**Background**

A builder of warehouse lines needs a standard straight section of powered roller conveyor. It moves cartons and totes between picking stations. Each section is one stop-and-go zone and holds one load at a time. Staff work within reach of it.

**Goals**

- Carry loads of up to 60 kg, 400 to 650 mm wide and at least 400 mm long, always on three rollers or more.
- No roller sags by more than 1 mm.
- Bring a full load from rest to 0.4 m/s within 1 s, in either direction.
- Lead static charge from the rollers to the earthed stands.
- Let any roller be changed while both side frames stay on the stands.

**Constraints**

- Volume: 2,000 sections a year. Mid-priced product.
- Stands are 1,200 mm apart and sections butt end to end. Neighbouring sections have 800 mm clear between their side frames and carry goods 80 mm above the stands.
- The sides must rise at least 50 mm above the carrying surface.
- Stands, guides and sensors fasten with the line's M8 nuts for profile slot 10 (B10). Guides and sensors must be movable to any place along the section.
- Overall width at most 1,000 mm. Two people lift a section, so it weighs at most 40 kg.
- The line supplies 24 V DC, fused at 3 A, with direction and speed signals, through a cable with a five-pole M8 socket, B-coded.
- Indoors, dry and dusty, 5 to 40 °C, two shifts a day, with no greasing in service.
- The maker builds conveyors from profile, tube and moulded parts. Its long-bed machine drills long parts from one side only, with round holes. It has no welding shop.

# The design

**What one roller has to carry**

A 60 kg load weighs 589 N. It lies on at least three rollers, but a warped bottom may touch only two, which puts 294 N on each if they share it evenly. I design each roller for 350 N.

The shortest load fixes the pitch. Eight rollers in 1,200 mm stand 150 apart, and a 400 mm tote would at times rest on two. Nine stand 133 apart, which gives three with nothing to spare. I take ten at 120 mm. The first and last axes lie half a pitch from the ends, so the spacing carries on across a joint.

Loads also drift sideways. A 400 mm tote against one frame has its centre 200 mm from the web. The bearings sit 19.5 mm inside each web, 761 mm apart, so the nearer one takes 350 × 580.5 / 761 = 267 N. I use 270 N for every roller end.

**Driving ten rollers in 80 mm of height**

With 50 mm rollers the axes lie 55 mm above the stands, leaving 30 mm below the tubes. A gearmotor with a long belt under the bed would have to hang lower, between the stands, with a guard of its own. A motor in every roller fits, but means ten motors and ten leads. I buy one 24 V motor roller and let it turn nine plain ones.

Chain between the rollers would want oil in a dusty place. I use elastic ribbed belts with three PJ ribs, which run dry and need no take-up. Each links two neighbouring rollers over equal 43 mm pulleys. The belt's back lies at a radius of 22.7 mm against the tube's 25, so it stays 2.3 mm below the goods. Belts alternate between two lanes on a nine-groove pulley. The motor roller is the sixth of ten, so motion passes through at most five belts; from one end it would pass through nine.

The motor gives 1.75 Nm at the tube, or 1.75 / 0.025 = 70 N of pull. At 3% rolling drag a full load takes 18 N. The other 52 N accelerates 60 kg of goods and about 15 kg of turning rollers at 0.7 m/s², so 0.4 m/s comes after about 0.6 s. One belt passes at most 1.75 / 0.0215 = 81 N at rated torque. I expect about 200 N before slip, still to be tested.

**A roller that also ties the frames together**

Stub axles would save steel, but the frames would then need cross ties. I run a solid 15 mm bright steel shaft right through, 800 mm long and tapped M8 at both ends. Its end faces space the webs and the screws clamp them. At 12 Nm a screw pulls about 12 / (0.2 × 0.008) = 7.5 kN. With friction of 0.15 the joint holds 1.1 kN. The goods bring 270 N. The first and last rollers have a belt on one side only, whose two strands add about 210 N across that, or 340 N in all. A 20 mm shaft would add 0.86 kg a roller and take the section from 35.2 to about 43 kg, over the limit.

The tube is zinc-plated precision steel, 50 × 1.5 and 750 long. With 350 N in the middle the moment is 350 × 761 / 4 = 67 Nm. Over a section modulus of 2,690 mm³ that is 25 MPa. The tube sags 0.23 mm and the shaft adds 0.05. A 3 mm wall would add 11 kg to the section, which again breaks the limit.

Eighteen thousand plain rollers a year pay for moulds, so both roller ends are acetal, which hardly swells in damp air and keeps its grip on the bearing. The left housing lies almost wholly inside the tube. The right drive head stands 31 mm out of it and carries the grooves. Each holds a sealed, greased 6002 bearing in a plain seat formed by a straight pin. Slides form the spigots and grooves. The tube's rims are rolled into necks on both spigots, so neither end can creep out.

I don't trust a press fit in plastic alone for torque. A five-pointed spring steel star lies in slots of the head, and its tips, 0.4 mm over the bore, bite the tube. At full motor torque each point carries 1.75 / (5 × 0.0235) = 15 N.

A polypropylene cap on each shaft end passes side thrust from the inner ring to the web, with 0.5 mm of play. Its skirt makes a narrow gap in front of the bearing's own seal. Because acetal insulates, a stainless wire hairpin in the housing joins the tube to the bearing's outer ring. Charge goes on through shaft, screw and the teeth of the wedge lock washers, which cut the anodising on the frames.

**Frames with a slot from end to end**

A bent steel channel would be stiff enough and cheap to tool, but movable guides would need added rails or rows of holes. An aluminium extrusion brings both slots with it. One 6063-T6 section, 142 high and 43 wide, serves both sides. It has a 10.2 mm slot mouth in the foot and another in the top flange. The web is 4 mm thick, with a ledge at 102 mm and a thinner upper web set back by 6. The two flanges alone give 2 × 348 × 63² = 2.76 million mm⁴. A full load at the middle of one frame bends it about 0.1 mm.

All holes are round and drilled through the flat web. The motor's axle needs a hexagon to hold its reaction, so that goes into a laser-cut 3 mm steel plate, screwed to the left web 60 mm either side of the axle. The web behind it has a plain 14 mm hole, large enough for the axle to tilt as the roller is taken out.

The motor's lead leaves through its hollow axle and lies in the frame's outer channel. Three bought nylon clips hold lead and plug there, inside the frame's width. The 10 mm plug passes the plate's 11.4 mm hexagon, so nothing is cut or soldered.

Bare belts would leave a nip at every pulley, with staff in reach. Low motor torque limits the harm there but doesn't remove it, and a soft carton that drifts to the right could sag onto the belts. So a fixed guard in two parts closes them in on the right frame. A tray of 1 mm zinc-plated steel, bought laser-cut and bent, lies under the belts, and its teeth stand up between the rollers. On the teeth rests the wall of a lid, an aluminium profile 1.2 mm thick. Its top lies 0.8 mm above the belts and 0.3 mm below the goods. Taller teeth with straight slots would spare the lid its wall, but they would leave holes of about 14 mm on both sides of each roller, right at the nips. So tray and lid each take half of a round 46 mm opening, which hides behind the 50 mm tube. The profile's supplier mills the lid's half. Round the rollers the guard leaves gaps of about 3 mm. Five M4 screws hold each part, the lid's from outside and the tray's from under the bed.

**Putting it together**

Bearing and spring go into the housing; bearing, star and shaft go into the head. The tube is pressed onto the head and the housing into the tube, then both rims are rolled and the caps pressed on. The torque plate is screwed to the left frame. A comb jig holds all ten rollers at their pitch while the nine plain ones are screwed to that frame. The inner belts are stretched on, then the outer ones. The right frame follows, then the motor's nut and the clips. Off the jig, the guard's tray is screwed on from below and last its lid from above.

**Verdicts**

- 60 kg on three rollers: pitch met, 120 mm. The strength of the drive head's joint is to be tested. The middle of its spigot is 34.5 mm from the bearing, so 270 N bends it with 9.3 Nm. The belts' offset lanes add 210 N × 11.7 mm = 2.5 Nm at right angles, which makes 9.6 Nm. I estimate that it starts to lift at about 10 Nm, cold and at its loosest fit. This is the roller's weakest place. The 4% in hand doesn't count the acetal's creep, which loosens a press fit over the years. Before release the lifting moment must be worked out with creep, and the spigot made longer if it falls below 9.6 Nm.
- Sag under 1 mm: to be tested. Tube and shaft of a plain roller give 0.28 mm, and its plastic ends add to that. The motor roller's sag and its 350 N rating are to be confirmed with its supplier.
- 0.4 m/s within 1 s: to be tested, since drag and belt losses are assumed. The motor is rated for 0.5 m/s. The line's direction signal reverses it, and the sum is the same both ways.
- Static: to be tested. The path crosses greased bearings, and the anodised feet must be bonded at the stands. The motor roller's own path is to be confirmed with its supplier.
- Roller change with the frames in place: to be tested. An 800 mm shaft comes out of an 800 mm gap, so neighbouring screws may have to be eased. The guard comes off first, by ten screws. A new endless belt means freeing both of its rollers.
- Length, clear width and carrying height: met at 1,200, 800 and 80 mm.
- Sides: met, 62 mm above the rollers.
- Slot 10 nuts: met, above and below, over the full length.
- Width: met, 886 mm.
- Mass: met, 35.2 kg.
- Supply: the plug matches, and the rated current is 2.4 A on a 3 A fuse. The current at starting is to be tested.
- No greasing: met; bearings and gear are greased for life and belts run dry.
- Two shifts a day in dust: not shown. At 340 N a 6002 bearing, rated at 5.6 kN, lasts over 300,000 hours by its load, but the lives of motor, gear and belts are to be confirmed with their suppliers.
- 5 to 40 °C: to be tested on the pressed plastic fits.
- Drilling and welding limits: met.
- Price: not costed.

The guard covers the belts and pulleys from above, from below and towards the bed. A hand that leans on the lid may press it onto the belts, so its stiffness is to be tested. The rollers can sit 0.5 mm low in their 9 mm holes and the lid 0.25 mm high on its screws, which is more than the 0.3 mm between lid and goods. A load could then rub on the lid. The rollers need 8.4 mm holes, which cut the play from 0.75 to 0.45 mm, and the lid must lie 0.2 mm lower, 0.5 mm below the goods and 0.6 mm above the belts. Neither change is in the model yet, and the lid's height is to be tested too. Butted sections close each other's guards to a gap of 2 mm, but at a free end of the line the guard's mouth is open, and the line must close it there. The line's risk assessment must cover this, and any work on the belts with the guard off.

design.py (build123d, millimetres) builds the pieces and their assembly, and ends with product, the parts list, where each made piece names the folder of its shop programs. Its other words: bodies: what moves as one, the first standing still; joins: how the copies of a body hold; joints: a tree, each at 0 in the pose drawn; after: joints that move first; flexible: thin and springy; couples: gears, screws, belts and cables; cables: drawn only; order: each copy with the way it comes from, and how far; show: about six seconds of the product at work; set: formed after fitting; along: threaded on before the wire is fixed; in_place: wound, tied or threaded where it sits; carries: the load of its use; yearly: how many are made in a year; spec: the ratings, loads, sizes and flows of such a product; harnesses: wires and cables with their ends, holds and runs, cut to length; tolerances: datums, sizes and fits that matter, by piece.

FILE: design.py
"""Roller conveyor section: one motor roller turns nine slave rollers through ribbed belts."""
import math

from build123d import *


# Bed
WIDTH = 800  # between the webs
ROLLERS = 10
PITCH = 120
LENGTH = ROLLERS * PITCH  # sections butt together and keep the pitch
AXIS_Z = 55
MOTOR = 6  # place of the motor roller, counted from the front
ROLLER_Y = {n: (n - 0.5) * PITCH - LENGTH / 2 for n in range(1, ROLLERS + 1)}
SLAVES = [n for n in ROLLER_Y if n != MOTOR]
SLAVE_Y, MOTOR_Y = [ROLLER_Y[n] for n in SLAVES], ROLLER_Y[MOTOR]

# Side frame; x runs outward from the web's inner face
FRAME_H, FRAME_W, FLANGE_H = 142, 43, 16
WEB, WALL, FRAME_R = 4, 3, 1
LEDGE_Z, SETBACK = 102, 6
SLOT_W, MOUTH_W, SLOT_LIP = 29, 10.2, 4.5  # T-slots for the M8 nuts of profile slot 10 (B10): guides above, stands below
MOUTH_X = WEB + SLOT_W / 2
COVER_SLOT_W, COVER_SLOT_X, COVER_SLOT_DEPTH = 4, 38.5, 12
SCREW_HOLE = 9
STUB_HOLE = 14  # lets the motor roller swing down and out between the frames

# Tube: precision tube to EN 10305-3, ordered by its bore, with the weld bead rolled flat
TUBE_D, TUBE_WALL, TUBE_L = 50, 1.5, 750
TUBE_BORE = TUBE_D - 2 * TUBE_WALL
TUBE_CHAMFER, SWAGE_L, SWAGE_IN = 0.3, 3, 1  # both rims are rolled into the spigots' necks
LEFT_GAP = 10  # from web to tube
RIGHT_GAP = WIDTH - TUBE_L - LEFT_GAP

# Shaft: bright bar h9, which slides in the standing inner rings, tapped M8; its end faces clamp the webs
SHAFT_D, SHAFT_CHAMFER = 15, 0.4
THREAD_D, THREAD_PITCH, THREAD_L = 8, 1.25, 18
TAP_DRILL, TAP_DRILL_L = 6.8, 24

# Roller ends; z is 0 at the web and negative into the roller
HOUSING_Z, HEAD_Z = -6, -9  # their outer faces
BEARING_BORE, BEARING_D, BEARING_W, BEARING_RACE = 15, 32, 9, 20.4  # 6002 2RZ C3
BEARING_Z = -24  # the shoulder under the outer ring
BEARING_TOP = BEARING_Z + BEARING_W
HEAD_SEAT_D = BEARING_D - 0.2  # acetal does not swell in damp air, so a light fit stays tight
HOUSING_SEAT_D = BEARING_D - 0.15  # the tube closes it a little more
POCKET_D, SEAT_L, SHOULDER_D = 32.6, 7.5, 28
FLOOR_Z, FLOOR_HOLE = BEARING_Z - 1, SHAFT_D + 1.2  # rear shield round the shaft
SKIN, RIB, RIBS, DRAFT = 2, 1.2, 10, 1
HUB_D, HUB_BORE, ROOT_R = 36.5, 33, 0.7
SPIGOT_D, SPIGOT_L, SPIGOT_LEAD = TUBE_BORE + 0.25, 28, 2
RELIEF_D, RELIEF_Z = TUBE_BORE - 0.6, BEARING_Z - 4  # the housing clears the tube over its bearing and grips behind it
HOUSING_END, HEAD_END = -LEFT_GAP - SPIGOT_L, -RIGHT_GAP - SPIGOT_L
RIM_R = 1.5

# Limits, under and over the size: seats and spigots stay tight from 5 to 40 C
SEAT_LIMITS, BORE_LIMITS = [-0.1, 0.07], [-0.15, 0.15]
SPIGOT_LIMITS = [0, 0.23]  # the slides are cut to the least size, and opened to the middle at the mould's trial

# Antistatic spring: a hairpin in the housing, squeezed between the tube and the bearing's outer ring
# The charge goes on through bearing, shaft and the lock washers' teeth to the frames, which the line earths at its stands
WIRE_D, WIRE_SLOT, WIRE_FREE = 0.6, 1, 15  # WIRE_FREE: degrees by which its legs spread when free
WIRE_IN, WIRE_OUT = (BEARING_D + WIRE_D) / 2, (TUBE_BORE - WIRE_D) / 2  # radii of its legs
WIRE_TOP, WIRE_BOW = BEARING_Z + 4, HOUSING_END - 0.5  # where its legs end and begin
HOOK_R, HOOK_L = 1.2, 1.2  # the tube keeps the hook down in its window

# Pulley and belt: PJ profile to ISO 9982, the single grooves
# The standard's radii at tips and roots are drawn as flats
PULLEY_D, GROOVES, GROOVE_PITCH, GROOVE_ANGLE = 43, 9, 2.34, 40
GROOVE_W, GROOVE_DEPTH, GROOVE_Z = 1.9, 2, -13  # GROOVE_Z: the outermost groove
COLLAR_W, COLLAR_SLOPE = 3, 2
BELT_RIBS, BELT_RIB_H, BELT_BACK = 3, 1.6, 1.2
OUTER_LANE, INNER_LANE = 1, 6  # a belt's middle, in grooves from the outermost

# Locking star
STAR_T, STAR_BORE, STAR_D, STAR_POINTS = 0.8, 32, 41, 5
STAR_TIP_D, STAR_TIP_ANGLE, STAR_POINT_W, STAR_R = TUBE_BORE + 0.4, 80, 3, 0.4
STAR_DEPTH, STAR_PLAY = 5, 0.2  # its seat lies this deep in the spigot
STAR_Z = HEAD_END + STAR_DEPTH

# Seal cap
END_PLAY = 0.5  # at each web
CAP_D, CAP_CROWN = 31.5, 1.5
CAP_BORE, CAP_HUB_D, CAP_SKIRT = 15.3, 19.5, 1.2
CAP_LANDS, CAP_LAND_W, CAP_LAND_D, CAP_LAND_L = 6, 1.2, SHAFT_D - 0.25, 7
SEAL_GAP = 0.5
SKIRT_Z = BEARING_TOP + SEAL_GAP

# Motor roller and its torque plate; motor, gear and driver lie inside the tube
STUB_AF, STUB_D, STUB_OUT, STUB_COLLAR_D = 11, 12, 13.5, 18  # hexagon 11 with M12 x 1 on its corners; it ends one thread past its nut
MOTOR_PIN_D = 14
PLATE_L, PLATE_H, PLATE_T, PLATE_R = 146, 36, 3, 5
PLATE_HOLES = 120
PLATE_HEX = 11.4  # roller frame hole for hexagon 11

# Motor lead: it comes with the roller, sealed and gripped in the hollow stub, and its plug passes the stub nut's thread
LEAD_D, LEAD_L = 5, 300  # from stub to plug
LEAD_TURN_L = 89  # to the first clip: it turns on an inner radius of three diameters and stays behind the cover slots
LEAD_SLACK, LEAD_SAG = 4, 10  # between the clips
PLUG_D, PLUG_L, PLUG_BOOT_L = 10, 38, 10
PLUG_THREAD, PLUG_THREAD_L, PLUG_CUP_D = 8, 7, 5.6  # M8 x 1, male, B-coded, to IEC 61076-2-104
PIN_D, PIN_CIRCLE = 1, 3.5  # drawn evenly spaced, without the coding
MOTOR_AMPS, SIGNAL_AMPS = 2.4, 0.02
CORES = {"1": ("+24V", "brown", MOTOR_AMPS), "2": ("DIRECTION", "white", SIGNAL_AMPS), "3": ("0V", "blue", MOTOR_AMPS),
         "4": ("FAULT", "black", SIGNAL_AMPS), "5": ("SPEED", "grey", SIGNAL_AMPS)}  # pin: net, colour, current

# P-clips hold lead and plug in the left channel, behind the cover slots and below the spanner's room at the screws
CLIP_W, CLIP_T, CLIP_BEND, CLIP_HOLE = 10, 1.2, 1, 4.4
CLIP_REACH, CLIP_END = 8, 5  # from the screw to what the clip holds, and to the legs' end
CLIP_H = 2 * CLIP_T + 0.2  # over both legs
CLIPS, CLIP_FIRST, CLIP_SPACING, CLIP_Z = 3, 70, 112, 27  # their screws, from the stub backward, below rollers and torque plate
CLIP_Y = [MOTOR_Y + CLIP_FIRST + k * CLIP_SPACING for k in range(CLIPS)]
*LEAD_CLIP_Y, PLUG_CLIP_Y = CLIP_Y
CLIP_THREAD, CLIP_PITCH, CLIP_SCREW_L, CLIP_HEAD_D, CLIP_HEAD_H = 4, 0.7, 16, 8, 3.1
CLIP_WASHER_D, CLIP_WASHER_BORE, CLIP_WASHER_T = 9, 4.3, 0.8
SPACER_D, SPACER_BORE, SPACER_L = 8, 4.3, 8  # under each clip: fingers get round the coupling nut of the line's socket
CLIP_X = -WIDTH / 2 - WEB - SPACER_L - CLIP_T  # the inside of the lower leg
LEAD_X, LEAD_Z = CLIP_X - LEAD_D / 2, CLIP_Z + CLIP_REACH + LEAD_D / 2
PLUG_AT = (CLIP_X - PLUG_D / 2, PLUG_CLIP_Y - PLUG_BOOT_L - CLIP_W, CLIP_Z + CLIP_REACH + PLUG_D / 2)

# Belt guard on the right web: a tray under the belts, with teeth between the rollers, and a lid that rests on the teeth
GUARD_L, GUARD_HOLE, GUARD_SCREW_L = LENGTH - 2, 4.5, 10
GUARD_Y = [k * PITCH for k in (-4, -2, 0, 2, 4)]  # the screws of each part, midway between rollers
LID_W, LID_T, LID_Z, LID_R = 34.1, 1.2, 78.5, 0.3  # LID_Z: its underside, over the belts; its top stays below the goods
LID_FOOT_W, LID_FOOT_H = 5, 8  # tapped M4, and above the seal caps
TRAY_W, TRAY_T, TRAY_BEND, TRAY_Z, TRAY_END = 34, 1, 1, 28, 14  # TRAY_Z: the top of its floor; TRAY_END: its flange's lower edge
GUARD_ARCH_D, GUARD_SPLIT = 46, 54  # both walls are cut round to the pulleys, hidden behind the tubes, and meet just below the axes
LID_SCREW_Z, TRAY_SCREW_Z = LID_Z + LID_T - LID_FOOT_H / 2, 21

# Fasteners; the M8 screws are tightened to 12 Nm, the stub nut to 25 Nm with a crowfoot that passes the lead
SCREW_L, SCREW_AF, SCREW_HEAD_H = 20, 13, 5.3
NUT_H, NUT_FLANGE_D, NUT_FLANGE_T = 8, 17.9, 1.2  # DIN 6923, without its teeth
WASHER_D, WASHER_BORE, WASHER_T = 16.6, 8.7, 2.5  # wedge-locking pair, wide for aluminium
STUB_WASHER_D, STUB_WASHER_BORE = 19.5, 13
STUB_NUT_AF, STUB_NUT_H = 18, 6

UP = (Align.CENTER, Align.CENTER, Align.MIN)
DOWN = (Align.CENTER, Align.CENTER, Align.MAX)
LEAN = math.tan(math.radians(DRAFT))
PLATE_Y = [MOTOR_Y + side * PLATE_HOLES / 2 for side in (-1, 1)]
# The left frame is turned end for end, so its own y runs backward.
LEFT_HOLES = {-y: STUB_HOLE if y == MOTOR_Y else SCREW_HOLE for y in [*ROLLER_Y.values(), *PLATE_Y]}
RIGHT_HOLES = {y: SCREW_HOLE for y in ROLLER_Y.values()}


def frame_section():
    corner = (Align.MIN, Align.MIN)
    with BuildSketch() as foot:
        Rectangle(FRAME_W, FLANGE_H, align=corner)
        with Locations((WEB, SLOT_LIP)):
            Rectangle(SLOT_W, FLANGE_H - WALL - SLOT_LIP, align=corner, mode=Mode.SUBTRACT)
        with Locations((MOUTH_X, SLOT_LIP / 2)):
            Rectangle(MOUTH_W, SLOT_LIP, mode=Mode.SUBTRACT)
        with Locations((COVER_SLOT_X, FLANGE_H)):
            Rectangle(COVER_SLOT_W, 2 * COVER_SLOT_DEPTH, mode=Mode.SUBTRACT)
    with BuildSketch() as section:
        add(foot.sketch)
        mirror(about=Plane.XZ.offset(-FRAME_H / 2))  # the top flange
        Rectangle(WEB, LEDGE_Z, align=corner)
        with Locations((0, LEDGE_Z - WEB)):
            Rectangle(SETBACK + WALL, WEB, align=corner)
        with Locations((SETBACK, LEDGE_Z)):
            Rectangle(WALL, FRAME_H - FLANGE_H - LEDGE_Z, align=corner)
        fillet(section.vertices(), FRAME_R)
    return section.sketch


def frame(holes):
    with BuildPart() as part:
        with BuildSketch(Plane.XZ):
            add(frame_section())
        extrude(amount=LENGTH / 2, both=True)
        with BuildSketch(Plane.YZ):
            for y, d in holes.items():
                with Locations((y, AXIS_Z)):
                    Circle(d / 2)
        extrude(amount=WEB, mode=Mode.SUBTRACT)
    return part.part


def make_left_frame():
    with BuildPart() as part:
        add(frame(LEFT_HOLES))
        with BuildSketch(Plane.YZ):
            with Locations(*[(-y, CLIP_Z) for y in CLIP_Y]):
                Circle(CLIP_THREAD / 2)
        extrude(amount=WEB, mode=Mode.SUBTRACT)
    return part.part


def make_right_frame():
    with BuildPart() as part:
        add(frame(RIGHT_HOLES))
        with BuildSketch(Plane.YZ):
            for z, d in ((LID_SCREW_Z, GUARD_HOLE), (TRAY_SCREW_Z, CLIP_THREAD)):
                with Locations(*[(y, z) for y in GUARD_Y]):
                    Circle(d / 2)
        extrude(amount=WEB, mode=Mode.SUBTRACT)
    return part.part


def make_tube(swage=SWAGE_IN):
    """With swage = 0 it is the straight blank."""
    with BuildPart() as tube:
        with BuildSketch(Plane.XZ) as wall:
            bore = [(TUBE_BORE / 2 - swage, -TUBE_L / 2), (TUBE_BORE / 2, SWAGE_L - TUBE_L / 2)]
            bore += [(r, -z) for r, z in bore[::-1]]
            Polygon(*[(r + TUBE_WALL, z) for r, z in bore], *bore[::-1], align=None)
            ends = wall.vertices().group_by(Axis.Y)
            chamfer(ends[0] + ends[-1], TUBE_CHAMFER)
        revolve(axis=Axis.Z)
    return tube.part


def make_shaft():
    with BuildPart() as shaft:
        Cylinder(SHAFT_D / 2, WIDTH)
        chamfer(shaft.edges().filter_by(GeomType.CIRCLE), SHAFT_CHAMFER)
        with Locations(Plane.XY.offset(WIDTH / 2), Plane.YX.offset(WIDTH / 2)):
            CounterBoreHole(TAP_DRILL / 2, THREAD_D / 2, THREAD_L, TAP_DRILL_L)
    return shaft.part


def turned(*points):
    """A solid of revolution about z from (radius, z) corners."""
    with BuildPart() as solid:
        with BuildSketch(Plane.XZ):
            Polygon(*points, align=None)
        revolve(axis=Axis.Z)
    return solid.part


def ribs(end, end_w, top, top_w, count=RIBS, start=180 / RIBS):
    """Drafted radial walls from the axis to the tube, end_w thick at z = end and top_w at z = top."""
    with BuildPart() as wall:
        with BuildSketch(Plane.YZ):
            Polygon((-end_w / 2, end), (end_w / 2, end), (top_w / 2, top), (-top_w / 2, top), align=None)
        extrude(amount=TUBE_D / 2)
    with BuildPart() as walls:
        with PolarLocations(0, count, start_angle=start):
            add(wall.part)
    return walls.part


def bearing_pocket(face, seat_d, end):
    """From face to end: mouth, lead-in, plain seat, shoulder, rear shield and the hub's bore."""
    r, seat, under = POCKET_D / 2, seat_d / 2, FLOOR_Z - SKIN
    return turned(
        (0, face), (r + (face - BEARING_TOP) * LEAN, face), (r, BEARING_TOP), (seat, BEARING_Z + SEAT_L), (seat, BEARING_Z), (SHOULDER_D / 2, BEARING_Z),
        (SHOULDER_D / 2 - 0.3, FLOOR_Z), (FLOOR_HOLE / 2, FLOOR_Z), (FLOOR_HOLE / 2 + 0.3, under),
        (HUB_BORE / 2, under), (HUB_BORE / 2 + (under - end) * LEAN / 2, end), (0, end))


def spigot(top, relieved=False):
    """A plug with a neck for the tube's rolled rim, a plain land that presses in the tube, and a lead-in."""
    r, neck, relief, end = SPIGOT_D / 2, TUBE_BORE / 2 - SWAGE_IN, RELIEF_D / 2, top - SPIGOT_L
    first = relief if relieved else r
    land = [(relief, RELIEF_Z + 1), (r, RELIEF_Z)] if relieved else []
    return turned((0, top), (neck, top), (first, top - (first - neck) * SWAGE_L / SWAGE_IN), *land, (r, end + SPIGOT_LEAD), (relief, end), (0, end))


def coring(top, end):
    """The pockets between hub, spigot and ribs."""
    inner, outer, lean = HUB_D / 2, SPIGOT_D / 2 - SKIN, (top - end) * LEAN
    with BuildPart() as pockets:
        with BuildSketch(Plane.XZ) as ring:
            Polygon((inner, end), (outer, end), (outer - lean, top), (inner + lean, top), align=None)
            fillet(ring.vertices().group_by(Axis.Y)[-1], ROOT_R)
        revolve(axis=Axis.Z)
        add(ribs(end, RIB, top, RIB + lean), mode=Mode.SUBTRACT)
    return pockets.part


def housing_flange():
    r = TUBE_D / 2
    with BuildPart() as flange:
        add(turned((0, HOUSING_Z), (r - 0.2, HOUSING_Z), (r, -LEFT_GAP), (0, -LEFT_GAP)))
        fillet(flange.edges().filter_by(GeomType.CIRCLE).sort_by(Axis.Z)[-1], RIM_R)
    return flange.part


def wire_slots():
    """For the antistatic spring: a slot up to the bearing, and a groove along the spigot with a window for the hook."""
    top, flat = WIRE_TOP + WIRE_SLOT / 2, (Align.MIN, Align.CENTER, Align.MAX)
    with BuildPart() as inner:
        with BuildSketch(Plane.XY.offset(top)):
            with Locations((BEARING_D / 2, 0)):
                Rectangle(2 * WIRE_SLOT, WIRE_SLOT)
        extrude(amount=HOUSING_END - top, taper=-DRAFT / 2)
    with BuildPart() as outer:
        with Locations((WIRE_OUT - WIRE_SLOT / 2, 0, top)):
            Box(SKIN, WIRE_SLOT, top - HOUSING_END, align=flat)
        with Locations((WIRE_OUT - SKIN, 0, top)):
            Box(SKIN, WIRE_SLOT, WIRE_SLOT + WIRE_D / 2, align=flat)
    return inner.part, outer.part


def make_housing():
    with BuildPart() as housing:
        add(housing_flange())
        add(spigot(-LEFT_GAP, relieved=True))
        add(bearing_pocket(HOUSING_Z, HOUSING_SEAT_D, HOUSING_END), mode=Mode.SUBTRACT)
        add(coring(HOUSING_Z - SKIN, HOUSING_END), mode=Mode.SUBTRACT)
        add(wire_slots(), mode=Mode.SUBTRACT)
    return housing.part


def make_antistatic_spring():
    with BuildPart() as spring:
        with BuildLine(Plane.XZ) as path:
            Line((WIRE_IN, WIRE_TOP), (WIRE_IN, WIRE_BOW))
            TangentArc((WIRE_IN, WIRE_BOW), (WIRE_OUT, WIRE_BOW), tangent=(0, -1))
            FilletPolyline((WIRE_OUT, WIRE_BOW), (WIRE_OUT, WIRE_TOP), (WIRE_OUT - HOOK_R - HOOK_L, WIRE_TOP), radius=HOOK_R)
        with BuildSketch(Plane((WIRE_IN, 0, WIRE_TOP))):
            Circle(WIRE_D / 2)
        sweep(path=path.wire())
    return spring.part


def pulley():
    """What shows of a drive head: nine grooves, and the collar that meets the tube."""
    r, collar = PULLEY_D / 2, COLLAR_W - RIGHT_GAP
    with BuildPart() as head:
        add(turned((0, HEAD_Z), (r, HEAD_Z), (r, collar + COLLAR_SLOPE), (TUBE_D / 2, collar), (TUBE_D / 2, -RIGHT_GAP), (0, -RIGHT_GAP)))
        chamfer(head.edges().filter_by(GeomType.CIRCLE).sort_by(Axis.Z)[-1], RIM_R)
        with BuildSketch(Plane.XZ):
            with Locations(*[(r, GROOVE_Z - k * GROOVE_PITCH) for k in range(GROOVES)]):
                Trapezoid(GROOVE_W, GROOVE_DEPTH, 90 - GROOVE_ANGLE / 2, rotation=90, align=(Align.CENTER, Align.MIN))
        revolve(axis=Axis.Z, mode=Mode.SUBTRACT)
    return head.part


def star_slots():
    width = STAR_POINT_W + 2 * STAR_PLAY
    return ribs(HEAD_END, width + 2 * STAR_DEPTH * LEAN, STAR_Z, width, STAR_POINTS, 0)


def make_drive_head():
    inside = SPIGOT_D / 2 - SKIN
    with BuildPart() as head:
        add(pulley())
        add(spigot(-RIGHT_GAP))
        add(star_slots(), mode=Mode.SUBTRACT)
        add(turned((0, STAR_Z), (inside, STAR_Z), (inside + 2 * STAR_DEPTH * LEAN, HEAD_END), (0, HEAD_END)), mode=Mode.SUBTRACT)
        add(bearing_pocket(HEAD_Z, HEAD_SEAT_D, STAR_Z), mode=Mode.SUBTRACT)
        add(coring(COLLAR_W - RIGHT_GAP, STAR_Z), mode=Mode.SUBTRACT)
    return head.part


def star_outline():
    half, angle = STAR_POINT_W / 2, math.radians(STAR_TIP_ANGLE / 2)
    apex = STAR_TIP_D / 2 + STAR_R / math.sin(angle) - STAR_R  # before the tip is rounded
    root, shoulder = STAR_BORE / 2, apex - half / math.tan(angle)
    with BuildSketch() as outline:
        Circle(STAR_D / 2)
        with PolarLocations(0, STAR_POINTS):
            Polygon((root, -half), (shoulder, -half), (apex, 0), (shoulder, half), (root, half), align=None)
        fillet(outline.vertices(), STAR_R)
    return outline.sketch


def make_star():
    with BuildPart() as star:
        with BuildSketch():
            add(star_outline())
            Circle(STAR_BORE / 2, mode=Mode.SUBTRACT)
        extrude(amount=STAR_T)
    return star.part


def make_cap():
    """Stands still on the shaft. Its hub takes side thrust from inner ring to web; its skirt makes a long gap seal in the pocket's mouth, down to the sealed bearing."""
    top, grip = -END_PLAY, BEARING_TOP + 1 + CAP_LAND_L
    bore, hub, land, r = CAP_BORE / 2, CAP_HUB_D / 2, CAP_LAND_D / 2, CAP_D / 2
    roots = [(r - CAP_SKIRT - 0.35, top - CAP_CROWN - SKIN + 0.3), (hub, top - SKIN)]
    with BuildPart() as cap:
        add(turned((bore + 0.5, BEARING_TOP), (bore + 0.5, grip + 1), (bore, grip + 1), (land, grip), (land, BEARING_TOP + 1), (bore - 0.1, BEARING_TOP)))
        add(ribs(BEARING_TOP, CAP_LAND_W, grip + 1, CAP_LAND_W - 0.4, CAP_LANDS), mode=Mode.INTERSECT)
        with BuildSketch(Plane.XZ) as section:
            Polygon((bore + 0.15, top), (hub + 1, top), (r - 0.2, top - CAP_CROWN), (r, SKIRT_Z), (r - CAP_SKIRT, SKIRT_Z),
                    *roots, (hub - 0.2, BEARING_TOP), (bore, BEARING_TOP), align=None)
            fillet(section.vertices().sort_by_distance((r, top, 0))[0], RIM_R)
            fillet([section.vertices().sort_by_distance((*root, 0))[0] for root in roots], ROOT_R)
        revolve(axis=Axis.Z)
    return cap.part


def make_torque_plate():
    with BuildPart() as plate:
        with BuildSketch():
            RectangleRounded(PLATE_L, PLATE_H, PLATE_R)
            RegularPolygon(PLATE_HEX / 2, 6, major_radius=False, mode=Mode.SUBTRACT)
            with GridLocations(PLATE_HOLES, 0, 2, 1):
                Circle(SCREW_HOLE / 2, mode=Mode.SUBTRACT)
        extrude(amount=PLATE_T)
    return plate.part


def make_guard_lid():
    """As in the frame, x is 0 at the web's inner face and z at the stands. Its wall is cut round from below for the pulleys."""
    top, inside = LID_Z + LID_T, LID_T - LID_W
    with BuildPart() as lid:
        with BuildSketch(Plane.XZ) as section:
            Polygon((0, top), (-LID_W, top), (-LID_W, GUARD_SPLIT), (inside, GUARD_SPLIT), (inside, LID_Z), (-LID_FOOT_W, LID_Z),
                    (-LID_FOOT_W, top - LID_FOOT_H), (0, top - LID_FOOT_H), align=None)
            fillet(section.vertices(), LID_R)
        extrude(amount=GUARD_L / 2, both=True)
        with BuildSketch(Plane.YZ):
            with Locations(*[(y, LID_SCREW_Z) for y in GUARD_Y]):
                Circle(CLIP_THREAD / 2)
        extrude(amount=-LID_FOOT_W, mode=Mode.SUBTRACT)
        with BuildSketch(Plane.YZ.offset(-LID_W - 1)):
            with Locations(*[(y, AXIS_Z) for y in ROLLER_Y.values()]):
                Circle(GUARD_ARCH_D / 2)
        extrude(amount=LID_T + 2, mode=Mode.SUBTRACT)  # through the wall only
    return lid.part


def make_guard_tray():
    """Bent sheet, placed like the lid: a flange on the web, a floor, and a wall cut round from above for the pulleys."""
    under, inside = TRAY_Z - TRAY_T, TRAY_T - TRAY_W
    bends = [([(inside, TRAY_Z), (-TRAY_T, under)], TRAY_BEND), ([(0, TRAY_Z), (-TRAY_W, under)], TRAY_BEND + TRAY_T)]
    with BuildPart() as tray:
        with BuildSketch(Plane.XZ) as section:
            Polygon((0, TRAY_END), (0, TRAY_Z), (inside, TRAY_Z), (inside, GUARD_SPLIT),
                    (-TRAY_W, GUARD_SPLIT), (-TRAY_W, under), (-TRAY_T, under), (-TRAY_T, TRAY_END), align=None)
            for corners, r in bends:
                fillet([section.vertices().sort_by_distance((*corner, 0))[0] for corner in corners], r)
        extrude(amount=GUARD_L / 2, both=True)
        with BuildSketch(Plane.YZ):
            with Locations(*[(y, AXIS_Z) for y in ROLLER_Y.values()]):
                Circle(GUARD_ARCH_D / 2)
            with Locations(*[(y, TRAY_SCREW_Z) for y in GUARD_Y]):
                Circle(GUARD_HOLE / 2)
        extrude(amount=-TRAY_W, mode=Mode.SUBTRACT)
    return tray.part


# Bought parts

def make_belt():
    """Stretched round pulleys at the origin and at x = PITCH."""
    r = PULLEY_D / 2
    with BuildPart() as belt:
        with BuildSketch(mode=Mode.PRIVATE) as path:
            SlotCenterPoint((PITCH / 2, 0), (PITCH, 0), PULLEY_D)
        with BuildSketch(Plane.YZ):
            with Locations((r, 0)):
                Rectangle(BELT_BACK, BELT_RIBS * GROOVE_PITCH, align=(Align.MIN, Align.CENTER))
                with GridLocations(0, GROOVE_PITCH, 1, BELT_RIBS):
                    Trapezoid(GROOVE_W, BELT_RIB_H, 90 - GROOVE_ANGLE / 2, rotation=90, align=(Align.CENTER, Align.MIN))
        sweep(path=path.sketch.wire())
    return belt.part


def make_inner_ring():
    with BuildPart() as ring:
        Cylinder(BEARING_RACE / 2, BEARING_W, align=UP)
        Hole(BEARING_BORE / 2)
    return ring.part


def make_outer_ring():
    """With its balls and seals."""
    with BuildPart() as ring:
        Cylinder(BEARING_D / 2, BEARING_W, align=UP)
        Hole(BEARING_RACE / 2 + 0.05)
        with Locations(Plane.XY.offset(BEARING_W), Plane.YX):
            Hole(SHOULDER_D / 2 - 0.5, 0.3)
    return ring.part


def make_motor_axle():
    """The motor roller's fixed part; z is 0 at the left web and the threaded stub points to +z."""
    with BuildPart() as axle:
        with BuildSketch(Plane.XY.offset(-PLATE_T)):
            RegularPolygon(STUB_AF / 2, 6, major_radius=False)
            Circle(STUB_D / 2, mode=Mode.INTERSECT)
        extrude(amount=PLATE_T + STUB_OUT)
        add(turned((0, -PLATE_T), (STUB_COLLAR_D / 2, -PLATE_T), (STUB_COLLAR_D / 2, HOUSING_Z + SEAL_GAP),
                   (MOTOR_PIN_D / 2, HOUSING_Z + SEAL_GAP), (MOTOR_PIN_D / 2, -WIDTH), (0, -WIDTH)))
        with Locations(Plane.YX.offset(WIDTH)):
            Hole(THREAD_D / 2, THREAD_L)
    return axle.part


def make_motor_tube():
    with BuildPart() as tube:
        Cylinder(TUBE_D / 2, TUBE_L)
        chamfer(tube.edges().filter_by(GeomType.CIRCLE), TUBE_CHAMFER)
        Hole(MOTOR_PIN_D / 2 + 0.05)
    return tube.part


def make_motor_end():
    with BuildPart() as end:
        add(housing_flange())
        Hole(MOTOR_PIN_D / 2 + 0.05)
    return end.part


def make_motor_head():
    with BuildPart() as head:
        add(pulley())
        Hole(MOTOR_PIN_D / 2 + 0.05)
    return head.part


def make_plug():
    """Moulded on the lead, which enters its boot at z = 0."""
    r, thread, shoulder = PLUG_D / 2, PLUG_THREAD / 2, PLUG_L - PLUG_THREAD_L
    with BuildPart() as plug:
        add(turned((0, 0), (LEAD_D / 2 + 0.5, 0), (r, PLUG_BOOT_L), (r, shoulder), (thread, shoulder), (thread, PLUG_L), (0, PLUG_L)))
        with Locations((0, 0, shoulder)):
            Cylinder(PLUG_CUP_D / 2, PLUG_THREAD_L, align=UP, mode=Mode.SUBTRACT)
            with PolarLocations(PIN_CIRCLE / 2, len(CORES)):
                Cylinder(PIN_D / 2, PLUG_THREAD_L - 1, align=UP)
    return plug.part


def p_clip(d):
    """Drawn closed round a diameter d that lies along y; the screw is at the origin."""
    r, b, reach = (d + CLIP_T) / 2, CLIP_BEND + CLIP_T / 2, CLIP_REACH + d / 2
    axis, upper = r + CLIP_T / 2, CLIP_H - CLIP_T / 2
    fall = math.degrees(math.asin((axis - upper - b) / (r + b)))
    knee = (r + b) * math.cos(math.radians(fall)) - reach
    with BuildPart() as clip:
        with BuildLine(Plane.XZ) as path:
            Line((CLIP_END, CLIP_T / 2), (-reach, CLIP_T / 2))
            CenterArc((-reach, axis), r, -90, -270 - fall)
            CenterArc((knee, upper + b), b, 180 - fall, 90 + fall)
            Line((knee, upper), (CLIP_END, upper))
        with BuildSketch(Plane((CLIP_END, 0, CLIP_T / 2), x_dir=(0, 1, 0), z_dir=(-1, 0, 0))):
            Rectangle(CLIP_W, CLIP_T)
        sweep(path=path.line)
        Hole(CLIP_HOLE / 2)
        fillet(clip.edges().filter_by(Axis.Z).group_by(Axis.X)[-1], 0.4 * CLIP_W)
    return clip.part


def make_lead_clip():
    return p_clip(LEAD_D)


def make_plug_clip():
    return p_clip(PLUG_D)


def make_clip_spacer():
    with BuildPart() as spacer:
        Cylinder(SPACER_D / 2, SPACER_L, align=UP)
        Hole(SPACER_BORE / 2)
    return spacer.part


def pan_screw(length):
    with BuildPart() as screw:
        Cylinder(CLIP_HEAD_D / 2, CLIP_HEAD_H, align=UP)
        fillet(screw.edges().sort_by(Axis.Z)[-1], CLIP_HEAD_H / 2)
        Cylinder(CLIP_THREAD / 2, length, align=DOWN)
    return screw.part


def make_clip_screw():
    return pan_screw(CLIP_SCREW_L)


def make_guard_screw():
    return pan_screw(GUARD_SCREW_L)


def make_clip_washer():
    with BuildPart() as washer:
        Cylinder(CLIP_WASHER_D / 2, CLIP_WASHER_T, align=UP)
        Hole(CLIP_WASHER_BORE / 2)
    return washer.part


def hexagon(across, height):
    with BuildPart() as solid:
        with BuildSketch():
            RegularPolygon(across / 2, 6, major_radius=False)
        extrude(amount=height)
        Cone(across / 2 + 1.7 * height, across / 2, height, align=UP, mode=Mode.INTERSECT)
    return solid.part


def make_screw():
    with BuildPart() as screw:
        Cylinder(THREAD_D / 2, SCREW_L, align=DOWN)
        chamfer(screw.edges().sort_by(Axis.Z)[0], 0.6)
        add(hexagon(SCREW_AF, SCREW_HEAD_H))
    return screw.part


def wedge_washer(outside, bore):
    # A pair of rings with cams between them, drawn as one plain ring
    with BuildPart() as washer:
        Cylinder(outside / 2, WASHER_T, align=UP)
        Hole(bore / 2)
    return washer.part


def make_lock_washer():
    return wedge_washer(WASHER_D, WASHER_BORE)


def make_stub_washer():
    return wedge_washer(STUB_WASHER_D, STUB_WASHER_BORE)


def make_plate_nut():
    r = NUT_FLANGE_D / 2
    with BuildPart() as nut:
        add(hexagon(SCREW_AF, NUT_H))
        add(turned((0, 0), (r, 0), (r, NUT_FLANGE_T), (SCREW_AF / 2 - 0.5, 2 * NUT_FLANGE_T), (0, 2 * NUT_FLANGE_T)))
        Hole(THREAD_D / 2)
    return nut.part


def make_stub_nut():
    with BuildPart() as nut:
        add(hexagon(STUB_NUT_AF, STUB_NUT_H))
        Hole(STUB_D / 2)
    return nut.part


def at(side, y, z=0):
    """A place on the rollers' level, z outward from the left (-1) or right (1) web."""
    return Plane((side * (WIDTH / 2 + z), y, AXIS_Z), x_dir=(0, 1, 0), z_dir=(side, 0, 0)).location


def clip_at(y, z=0):
    """A place on a clip's screw, z outward from the left web's outer face; the clip's loop stands above it."""
    return Plane((-WIDTH / 2 - WEB - z, y, CLIP_Z), x_dir=(0, 0, -1), z_dir=(-1, 0, 0)).location


def guard_at(side, y):
    """A place under a guard screw's head: the lid's (1) enter from outside, the tray's (-1) from under the bed."""
    x, z = (WIDTH / 2 + WEB, LID_SCREW_Z) if side > 0 else (WIDTH / 2 - TRAY_T, TRAY_SCREW_Z)
    return Plane((x, y, z), x_dir=(0, 1, 0), z_dir=(side, 0, 0)).location


def lane(n):
    """Where the belt from roller n to the next one runs."""
    return GROOVE_Z - GROOVE_PITCH * (OUTER_LANE if n % 2 else INNER_LANE)


TUBE_Z = -RIGHT_GAP - TUBE_L / 2
ENDS = [(side, y) for y in SLAVE_Y for side in (-1, 1)]
SCREWS = [(-1, y) for y in PLATE_Y + SLAVE_Y] + [(1, y) for y in ROLLER_Y.values()]
GUARD_SCREWS = [(side, y) for side in (-1, 1) for y in GUARD_Y]

if __name__ == "__main__":
    tube, shaft, housing, head, star, cap = make_tube(), make_shaft(), make_housing(), make_drive_head(), make_star(), make_cap()
    inner, outer, belt, screw, washer, plate_nut = make_inner_ring(), make_outer_ring(), make_belt(), make_screw(), make_lock_washer(), make_plate_nut()
    spring, lead_clip, spacer, clip_washer, clip_screw = make_antistatic_spring(), make_lead_clip(), make_clip_spacer(), make_clip_washer(), make_clip_screw()
    guard_screw = make_guard_screw()
    assembly = Compound(children=[
        Location((-WIDTH / 2, 0, 0), (0, 0, 180)) * make_left_frame(),  # Left frame-1
        Location((WIDTH / 2, 0, 0)) * make_right_frame(),  # Right frame-1
        *[at(1, y, TUBE_Z) * tube for y in SLAVE_Y],  # Tube
        *[at(1, y, -WIDTH / 2) * shaft for y in SLAVE_Y],  # Shaft
        *[at(-1, y) * housing for y in SLAVE_Y],  # Housing
        *[at(-1, y) * spring for y in SLAVE_Y],  # Antistatic spring
        *[at(1, y) * head for y in SLAVE_Y],  # Drive head
        *[at(1, y, STAR_Z - STAR_T) * star for y in SLAVE_Y],  # Locking star
        *[at(side, y, BEARING_Z) * inner for side, y in ENDS],  # Inner ring
        *[at(side, y, BEARING_Z) * outer for side, y in ENDS],  # Outer ring
        *[at(side, y) * cap for side, y in ENDS],  # Seal cap
        *[at(1, ROLLER_Y[n], lane(n)) * belt for n in range(1, ROLLERS)],  # Belt
        at(-1, MOTOR_Y) * make_motor_axle(),  # Motor axle-1
        at(1, MOTOR_Y, TUBE_Z) * make_motor_tube(),  # Motor tube-1
        at(-1, MOTOR_Y) * make_motor_end(),  # Motor end-1
        at(1, MOTOR_Y) * make_motor_head(),  # Motor head-1
        at(-1, MOTOR_Y, -PLATE_T) * make_torque_plate(),  # Torque plate-1
        at(-1, MOTOR_Y, WEB) * make_stub_washer(),  # Stub washer-1
        at(-1, MOTOR_Y, WEB + WASHER_T) * make_stub_nut(),  # Stub nut-1
        *[at(-1, y, -PLATE_T) * Rotation(180, 0, 0) * plate_nut for y in PLATE_Y],  # Plate nut
        *[at(side, y, WEB) * washer for side, y in SCREWS],  # Lock washer
        *[at(side, y, WEB + WASHER_T) * screw for side, y in SCREWS],  # Screw
        Location(PLUG_AT, (-90, 0, 0)) * make_plug(),  # Plug-1
        *[clip_at(y) * spacer for y in CLIP_Y],  # Clip spacer
        *[clip_at(y, SPACER_L) * lead_clip for y in LEAD_CLIP_Y],  # Lead clip
        clip_at(PLUG_CLIP_Y, SPACER_L) * make_plug_clip(),  # Plug clip-1
        *[clip_at(y, SPACER_L + CLIP_H) * clip_washer for y in CLIP_Y],  # Clip washer
        *[clip_at(y, SPACER_L + CLIP_H + CLIP_WASHER_T) * clip_screw for y in CLIP_Y],  # Clip screw
        Location((WIDTH / 2, 0, 0)) * make_guard_tray(),  # Guard tray-1
        Location((WIDTH / 2, 0, 0)) * make_guard_lid(),  # Guard lid-1
        *[guard_at(side, y) * guard_screw for side, y in GUARD_SCREWS],  # Guard screw
    ])

LEFT, RIGHT = [-1, 0, 0], [1, 0, 0]
COPY = {n: k + 1 for k, n in enumerate(SLAVES)}  # the copy number of each slave roller's pieces
MOTOR_PARTS = ["Motor tube-1", "Motor end-1", "Motor head-1"]
MOTOR_ROLLER = f"motor roller 50, fitting length {WIDTH - PLATE_T}, 24 V DC 35 W brushless with built-in driver and overload cut-out, 0.5 m/s, PJ head, cable length {LEAD_L}"
LEAD_SPAN_L = CLIP_SPACING + LEAD_SLACK
LEAD_TAIL_L = LEAD_L - LEAD_TURN_L - LEAD_SPAN_L


def head_of(n):
    return "Motor head-1" if n == MOTOR else f"Drive head-{COPY[n]}"


def turning(k):
    return [f"Tube-{k}", f"Housing-{k}", f"Drive head-{k}", f"Locking star-{k}", f"Antistatic spring-{k}", f"Outer ring-{2 * k - 1}", f"Outer ring-{2 * k}"]


def roller_joins(k):
    left, right = 2 * k - 1, 2 * k
    return [*[[f"{piece}-{k}", f"Tube-{k}", "press"] for piece in ("Housing", "Drive head", "Locking star")],
            *[[f"Tube-{k}", f"{piece}-{k}", "crimp"] for piece in ("Housing", "Drive head")],
            [f"Outer ring-{left}", f"Housing-{k}", "press"], [f"Outer ring-{right}", f"Drive head-{k}", "press"],
            [f"Antistatic spring-{k}", f"Housing-{k}", "snap"], *[[f"Seal cap-{e}", f"Shaft-{k}", "press"] for e in (left, right)]]


def put(copies, way, travel):
    return {"put": copies, "from": way, "travel": travel}


def roller_steps(k):
    left, right = 2 * k - 1, 2 * k
    return {"group": f"slave {k}", "steps": [
        {"group": f"idle end {k}", "steps": [
            {"put": [f"Housing-{k}"]}, put([f"Inner ring-{left}", f"Outer ring-{left}"], LEFT, 30), put([f"Antistatic spring-{k}"], RIGHT, 30)]},
        {"put": [f"Drive head-{k}"]}, put([f"Inner ring-{right}", f"Outer ring-{right}"], RIGHT, 20),
        put([f"Locking star-{k}"], LEFT, 10), put([f"Shaft-{k}"], LEFT, 80), put([f"Tube-{k}"], LEFT, WIDTH), put([f"@idle end {k}"], LEFT, 50),
        put([f"Seal cap-{left}"], LEFT, 20), put([f"Seal cap-{right}"], RIGHT, 20)]}


def screw_steps(side, places):
    numbers = [SCREWS.index((side, y)) + 1 for y in places]
    return [put([f"{piece}-{k}" for k in numbers], [side, 0, 0], 60) for piece in ("Lock washer", "Screw")]


def clip_steps(k, clip, *held):
    """A clip is opened over what it holds, takes its washer, screw and spacer in the hand, and is screwed to the web with 0.4 Nm."""
    return [{"group": f"clip {k}", "steps": [{"put": [clip]}, *held, put([f"Clip washer-{k}"], LEFT, 20), put([f"Clip screw-{k}"], LEFT, 30),
                                             put([f"Clip spacer-{k}"], RIGHT, 20)]}, put([f"@clip {k}"], LEFT, 50)]


def guard_steps(part, side):
    """The tray (-1) comes from below and is screwed on from inside, the lid (1) from above and from outside, with 1 Nm."""
    screws = [f"Guard screw-{k}" for k, (way, _) in enumerate(GUARD_SCREWS, 1) if way == side]
    return [put([f"Guard {part}-1"], [0, 0, side], 60), put(screws, [side, 0, 0], 30)]


def sag(front, back):
    """The lead's slack is led downward between two holds, away from the roller screws."""
    return [LEAD_X, (front + back) / 2, LEAD_Z - LEAD_SAG]


def fits(seat_d, end):
    """The bearing seat and the spigot's land of a housing or head."""
    return {"features": [{"at": [0, seat_d / 2, BEARING_Z + SEAT_L / 2], "size": SEAT_LIMITS},
                         {"at": [0, SPIGOT_D / 2, end + SPIGOT_L / 4], "size": SPIGOT_LIMITS}]}


def cut_from_stock(d, size):
    """The diameter d stays as it is bought; the length is faced to the fine class, which keeps the roller's end play."""
    return {"general": "ISO 2768-fK", "features": [{"at": [0, d / 2, 0], "size": size}]}


def toward_motor(n):
    return n + 1 if n < MOTOR else n - 1


product = {
    "name": "Roller conveyor section, 800 x 1200, motor roller and ribbed belts",
    "yearly": 2000,
    "pieces": {
        "Left frame": {"folder": "left_frame", "material": "aluminium 6063-T6", "finish": "aluminium"},
        "Right frame": {"folder": "right_frame", "material": "aluminium 6063-T6", "finish": "aluminium"},
        "Tube": {"folder": "tube", "material": "mild steel S235", "finish": "zinc steel", "set": True},
        "Shaft": {"folder": "shaft", "material": "free-cutting steel 11SMnPb30", "finish": "steel"},
        "Housing": {"folder": "housing", "material": "acetal (POM)", "finish": "black plastic"},
        "Drive head": {"folder": "drive_head", "material": "acetal (POM)", "finish": "black plastic"},
        "Locking star": {"folder": "locking_star", "material": "spring steel", "finish": "blackened steel"},
        "Antistatic spring": {"folder": "antistatic_spring", "material": "stainless spring steel 301", "finish": "stainless steel", "flexible": True},
        "Seal cap": {"folder": "seal_cap", "material": "PP", "finish": "#0f7f80 plastic"},
        "Torque plate": {"folder": "torque_plate", "material": "mild steel S235", "finish": "zinc steel"},
        "Guard tray": {"folder": "guard_tray", "material": "mild steel S235", "finish": "zinc steel"},
        "Guard lid": {"folder": "guard_lid", "material": "aluminium 6063-T6", "finish": "aluminium"},
        # The bearings are sealed and greased, 2RZ C3; the name gives only their size
        "Inner ring": {"bought": "BEARING 6002"},
        "Outer ring": {"bought": "BEARING 6002"},
        "Belt": {"bought": f"elastic ribbed belt {BELT_RIBS} PJ 376", "material": "rubber", "finish": "black rubber", "grams": 8},
        "Motor axle": {"bought": MOTOR_ROLLER, "material": "steel", "finish": "zinc steel", "grams": 1100, "threads": [
            {"male": True, "d": STUB_D, "pitch": 1, "from": [0, 0, STUB_OUT], "to": [0, 0, 0]},
            {"male": False, "d": THREAD_D, "pitch": THREAD_PITCH, "from": [0, 0, -WIDTH], "to": [0, 0, THREAD_L - WIDTH]}]},
        "Motor tube": {"bought": MOTOR_ROLLER, "material": "steel", "finish": "zinc steel", "grams": 1700},
        "Motor end": {"bought": MOTOR_ROLLER, "material": "PA6", "finish": "black plastic", "grams": 40},
        "Motor head": {"bought": MOTOR_ROLLER, "material": "PA6", "finish": "black plastic", "grams": 70},
        "Plug": {"bought": "moulded cable plug M8, 5 poles, 30 V 3 A", "material": "TPU", "finish": "black plastic", "grams": 8},
        "Screw": {"bought": f"ISO4017 M8x{SCREW_L}"},
        "Lock washer": {"bought": "wedge lock washer pair M8, DIN 25201, 8.7 x 16.6 x 2.5", "material": "steel", "finish": "zinc steel", "grams": 2.9},
        "Stub washer": {"bought": "wedge lock washer pair M12, DIN 25201, 13 x 19.5 x 2.5", "material": "steel", "finish": "zinc steel", "grams": 2.9},
        "Plate nut": {"bought": "serrated flange nut M8, class 8, zinc plated, DIN 6923", "material": "steel, class 8", "finish": "zinc steel", "grams": 7.9,
                      "threads": [{"male": False, "d": THREAD_D, "pitch": THREAD_PITCH, "from": [0, 0, 0], "to": [0, 0, NUT_H]}]},
        "Stub nut": {"bought": "thin hexagon nut M12x1, class 04, zinc plated, DIN 439", "material": "steel", "finish": "zinc steel", "grams": 7.8,
                     "threads": [{"male": False, "d": STUB_D, "pitch": 1, "from": [0, 0, 0], "to": [0, 0, STUB_NUT_H]}]},
        "Plug clip": {"bought": "nylon P-clip 10 mm, 10 wide, M4, black", "material": "PA6", "finish": "black plastic", "grams": 0.85, "flexible": True},
        "Lead clip": {"bought": "nylon P-clip 5 mm, 10 wide, M4, black", "material": "PA6", "finish": "black plastic", "grams": 0.6, "flexible": True},
        "Clip spacer": {"bought": f"round spacer M4 x {SPACER_L}, bore 4.3, outside 8, nylon", "material": "PA6", "finish": "black plastic", "grams": 0.33},
        "Clip screw": {"bought": f"ISO7045 M{CLIP_THREAD}x{CLIP_SCREW_L}"},
        "Clip washer": {"bought": f"ISO7089 M{CLIP_THREAD}"},
        "Guard screw": {"bought": f"ISO7045 M{CLIP_THREAD}x{GUARD_SCREW_L}"},
    },
    "tolerances": {"Housing": fits(HOUSING_SEAT_D, HOUSING_END), "Drive head": fits(HEAD_SEAT_D, HEAD_END),
                   "Tube": cut_from_stock(TUBE_BORE, BORE_LIMITS), "Shaft": cut_from_stock(SHAFT_D, "h9")},
    "bodies": {"frame": ["Left frame-1", "Right frame-1"],
               **{f"roller {n}": MOTOR_PARTS if n == MOTOR else turning(COPY[n]) for n in ROLLER_Y}},
    "joins": [*[join for k in COPY.values() for join in roller_joins(k)], ["Plug clip-1", "Plug-1", "clamp"]],
    "joints": [{"name": f"turn {n}", "type": "hinge", "on": "frame", "moves": f"roller {n}", "at": [0, y, AXIS_Z], "axis": LEFT} for n, y in ROLLER_Y.items()],
    "couples": [{"follows": f"turn {n}", "drive": f"turn {toward_motor(n)}", "ratio": 1, "between": [head_of(n), head_of(toward_motor(n))],
                 "belt": f"Belt-{min(n, toward_motor(n))}"} for n in sorted(SLAVES, key=lambda n: abs(n - MOTOR))],
    # The line's socket screws onto the plug, and brings the signals and 24 V PELV, fused at 3 A slow
    "harnesses": [{
        "name": "Motor lead", "after": "Stub nut-1",
        "ends": {"motor": {"on": "Motor axle-1", "by": "lead", "at": [-WIDTH / 2 - STUB_OUT, MOTOR_Y, AXIS_Z], "out": LEFT},
                 "line": {"on": "Plug-1", "drawn": "Plug-1", "by": "M8 5", "amps": 3, "at": list(PLUG_AT), "out": [0, -1, 0]}},
        "holds": {f"clip {k}": {"by": f"Lead clip-{k}", "at": [LEAD_X, y, LEAD_Z], "along": [0, 1, 0]} for k, y in enumerate(LEAD_CLIP_Y, 1)},
        "runs": [["motor", LEAD_TURN_L, "clip 1", LEAD_SPAN_L, sag(*LEAD_CLIP_Y), "clip 2", LEAD_TAIL_L, sag(LEAD_CLIP_Y[-1], PLUG_AT[1]), "line"]],
        "cables": [{"kind": "5x0.34 PUR cable", "d": LEAD_D, "from": "motor", "to": "line",
                    "cores": [[net, pin, pin, colour, amps] for pin, (net, colour, amps) in CORES.items()]}]}],
    "order": [
        {"put": ["Left frame-1"]}, put(["Torque plate-1"], RIGHT, 20), *screw_steps(-1, PLATE_Y), put(["Plate nut-1", "Plate nut-2"], RIGHT, 20),
        *[roller_steps(k) for k in COPY.values()],
        # All ten rollers lie in a comb jig, which carries them and holds their pitch against the belts until both frames are screwed on
        # The plug is moulded on the motor's lead; both pass through plate, web, washer and nut ahead of the stub
        put(["Motor axle-1", *MOTOR_PARTS], RIGHT, 40), *[put([f"@slave {k}"], RIGHT, 30) for k in COPY.values()], *screw_steps(-1, SLAVE_Y),
        # The endless belts are stretched over the free heads, inner lane first
        *[{"put": [f"Belt-{n}" for n in range(first, ROLLERS, 2)], "in_place": "wound"} for first in (2, 1)],
        put(["Right frame-1"], RIGHT, 30), *screw_steps(1, ROLLER_Y.values()), put(["Stub washer-1"], LEFT, 30), put(["Stub nut-1"], LEFT, 30),
        # Once the stub nut is tight, the plug is clipped to the web, and then the lead from the stub onward
        *clip_steps(CLIPS, "Plug clip-1", put(["Plug-1"], [0, -1, 0], 30)), *clip_steps(1, "Lead clip-1"), *clip_steps(2, "Lead clip-2"),
        # Off the jig, the guard closes in the belts
        *guard_steps("tray", -1), *guard_steps("lid", 1)],
    "show": [{"move": {f"turn {MOTOR}": 1440}, "seconds": 6, "steady": True}],
    "carries": [{"on": ["Tube-2", "Tube-3", "Tube-4"], "newtons": 1050}],
    "spec": {"size": [None, LENGTH, FRAME_H], "grams": 35200, "volts": 24, "watts": 35,  # at the tube; the motor draws 2.4 A
             "loads": [{"on": "Tube-1", "newtons": 350, "way": [0, 0, -1], "at": [0, ROLLER_Y[1], AXIS_Z + TUBE_D / 2]}, {"joint": f"turn {MOTOR}", "newton_metres": 1.75}],
             "work": [{"drive": f"turn {MOTOR}", "by": "motor", "out": "turn 1", "travel": 360, "newtons": 1250, "rated": 1750}],
             "mates": [["Torque plate-1", "roller frame", [PLATE_T - WIDTH / 2, MOTOR_Y, AXIS_Z], RIGHT],
                       *[[frame_copy, "slot B10", [side * (WIDTH / 2 + MOUTH_X), 0, z], [0, 0, way]]
                         for frame_copy, side in (("Left frame-1", -1), ("Right frame-1", 1)) for z, way in ((0, -1), (FRAME_H, 1))]]},
}
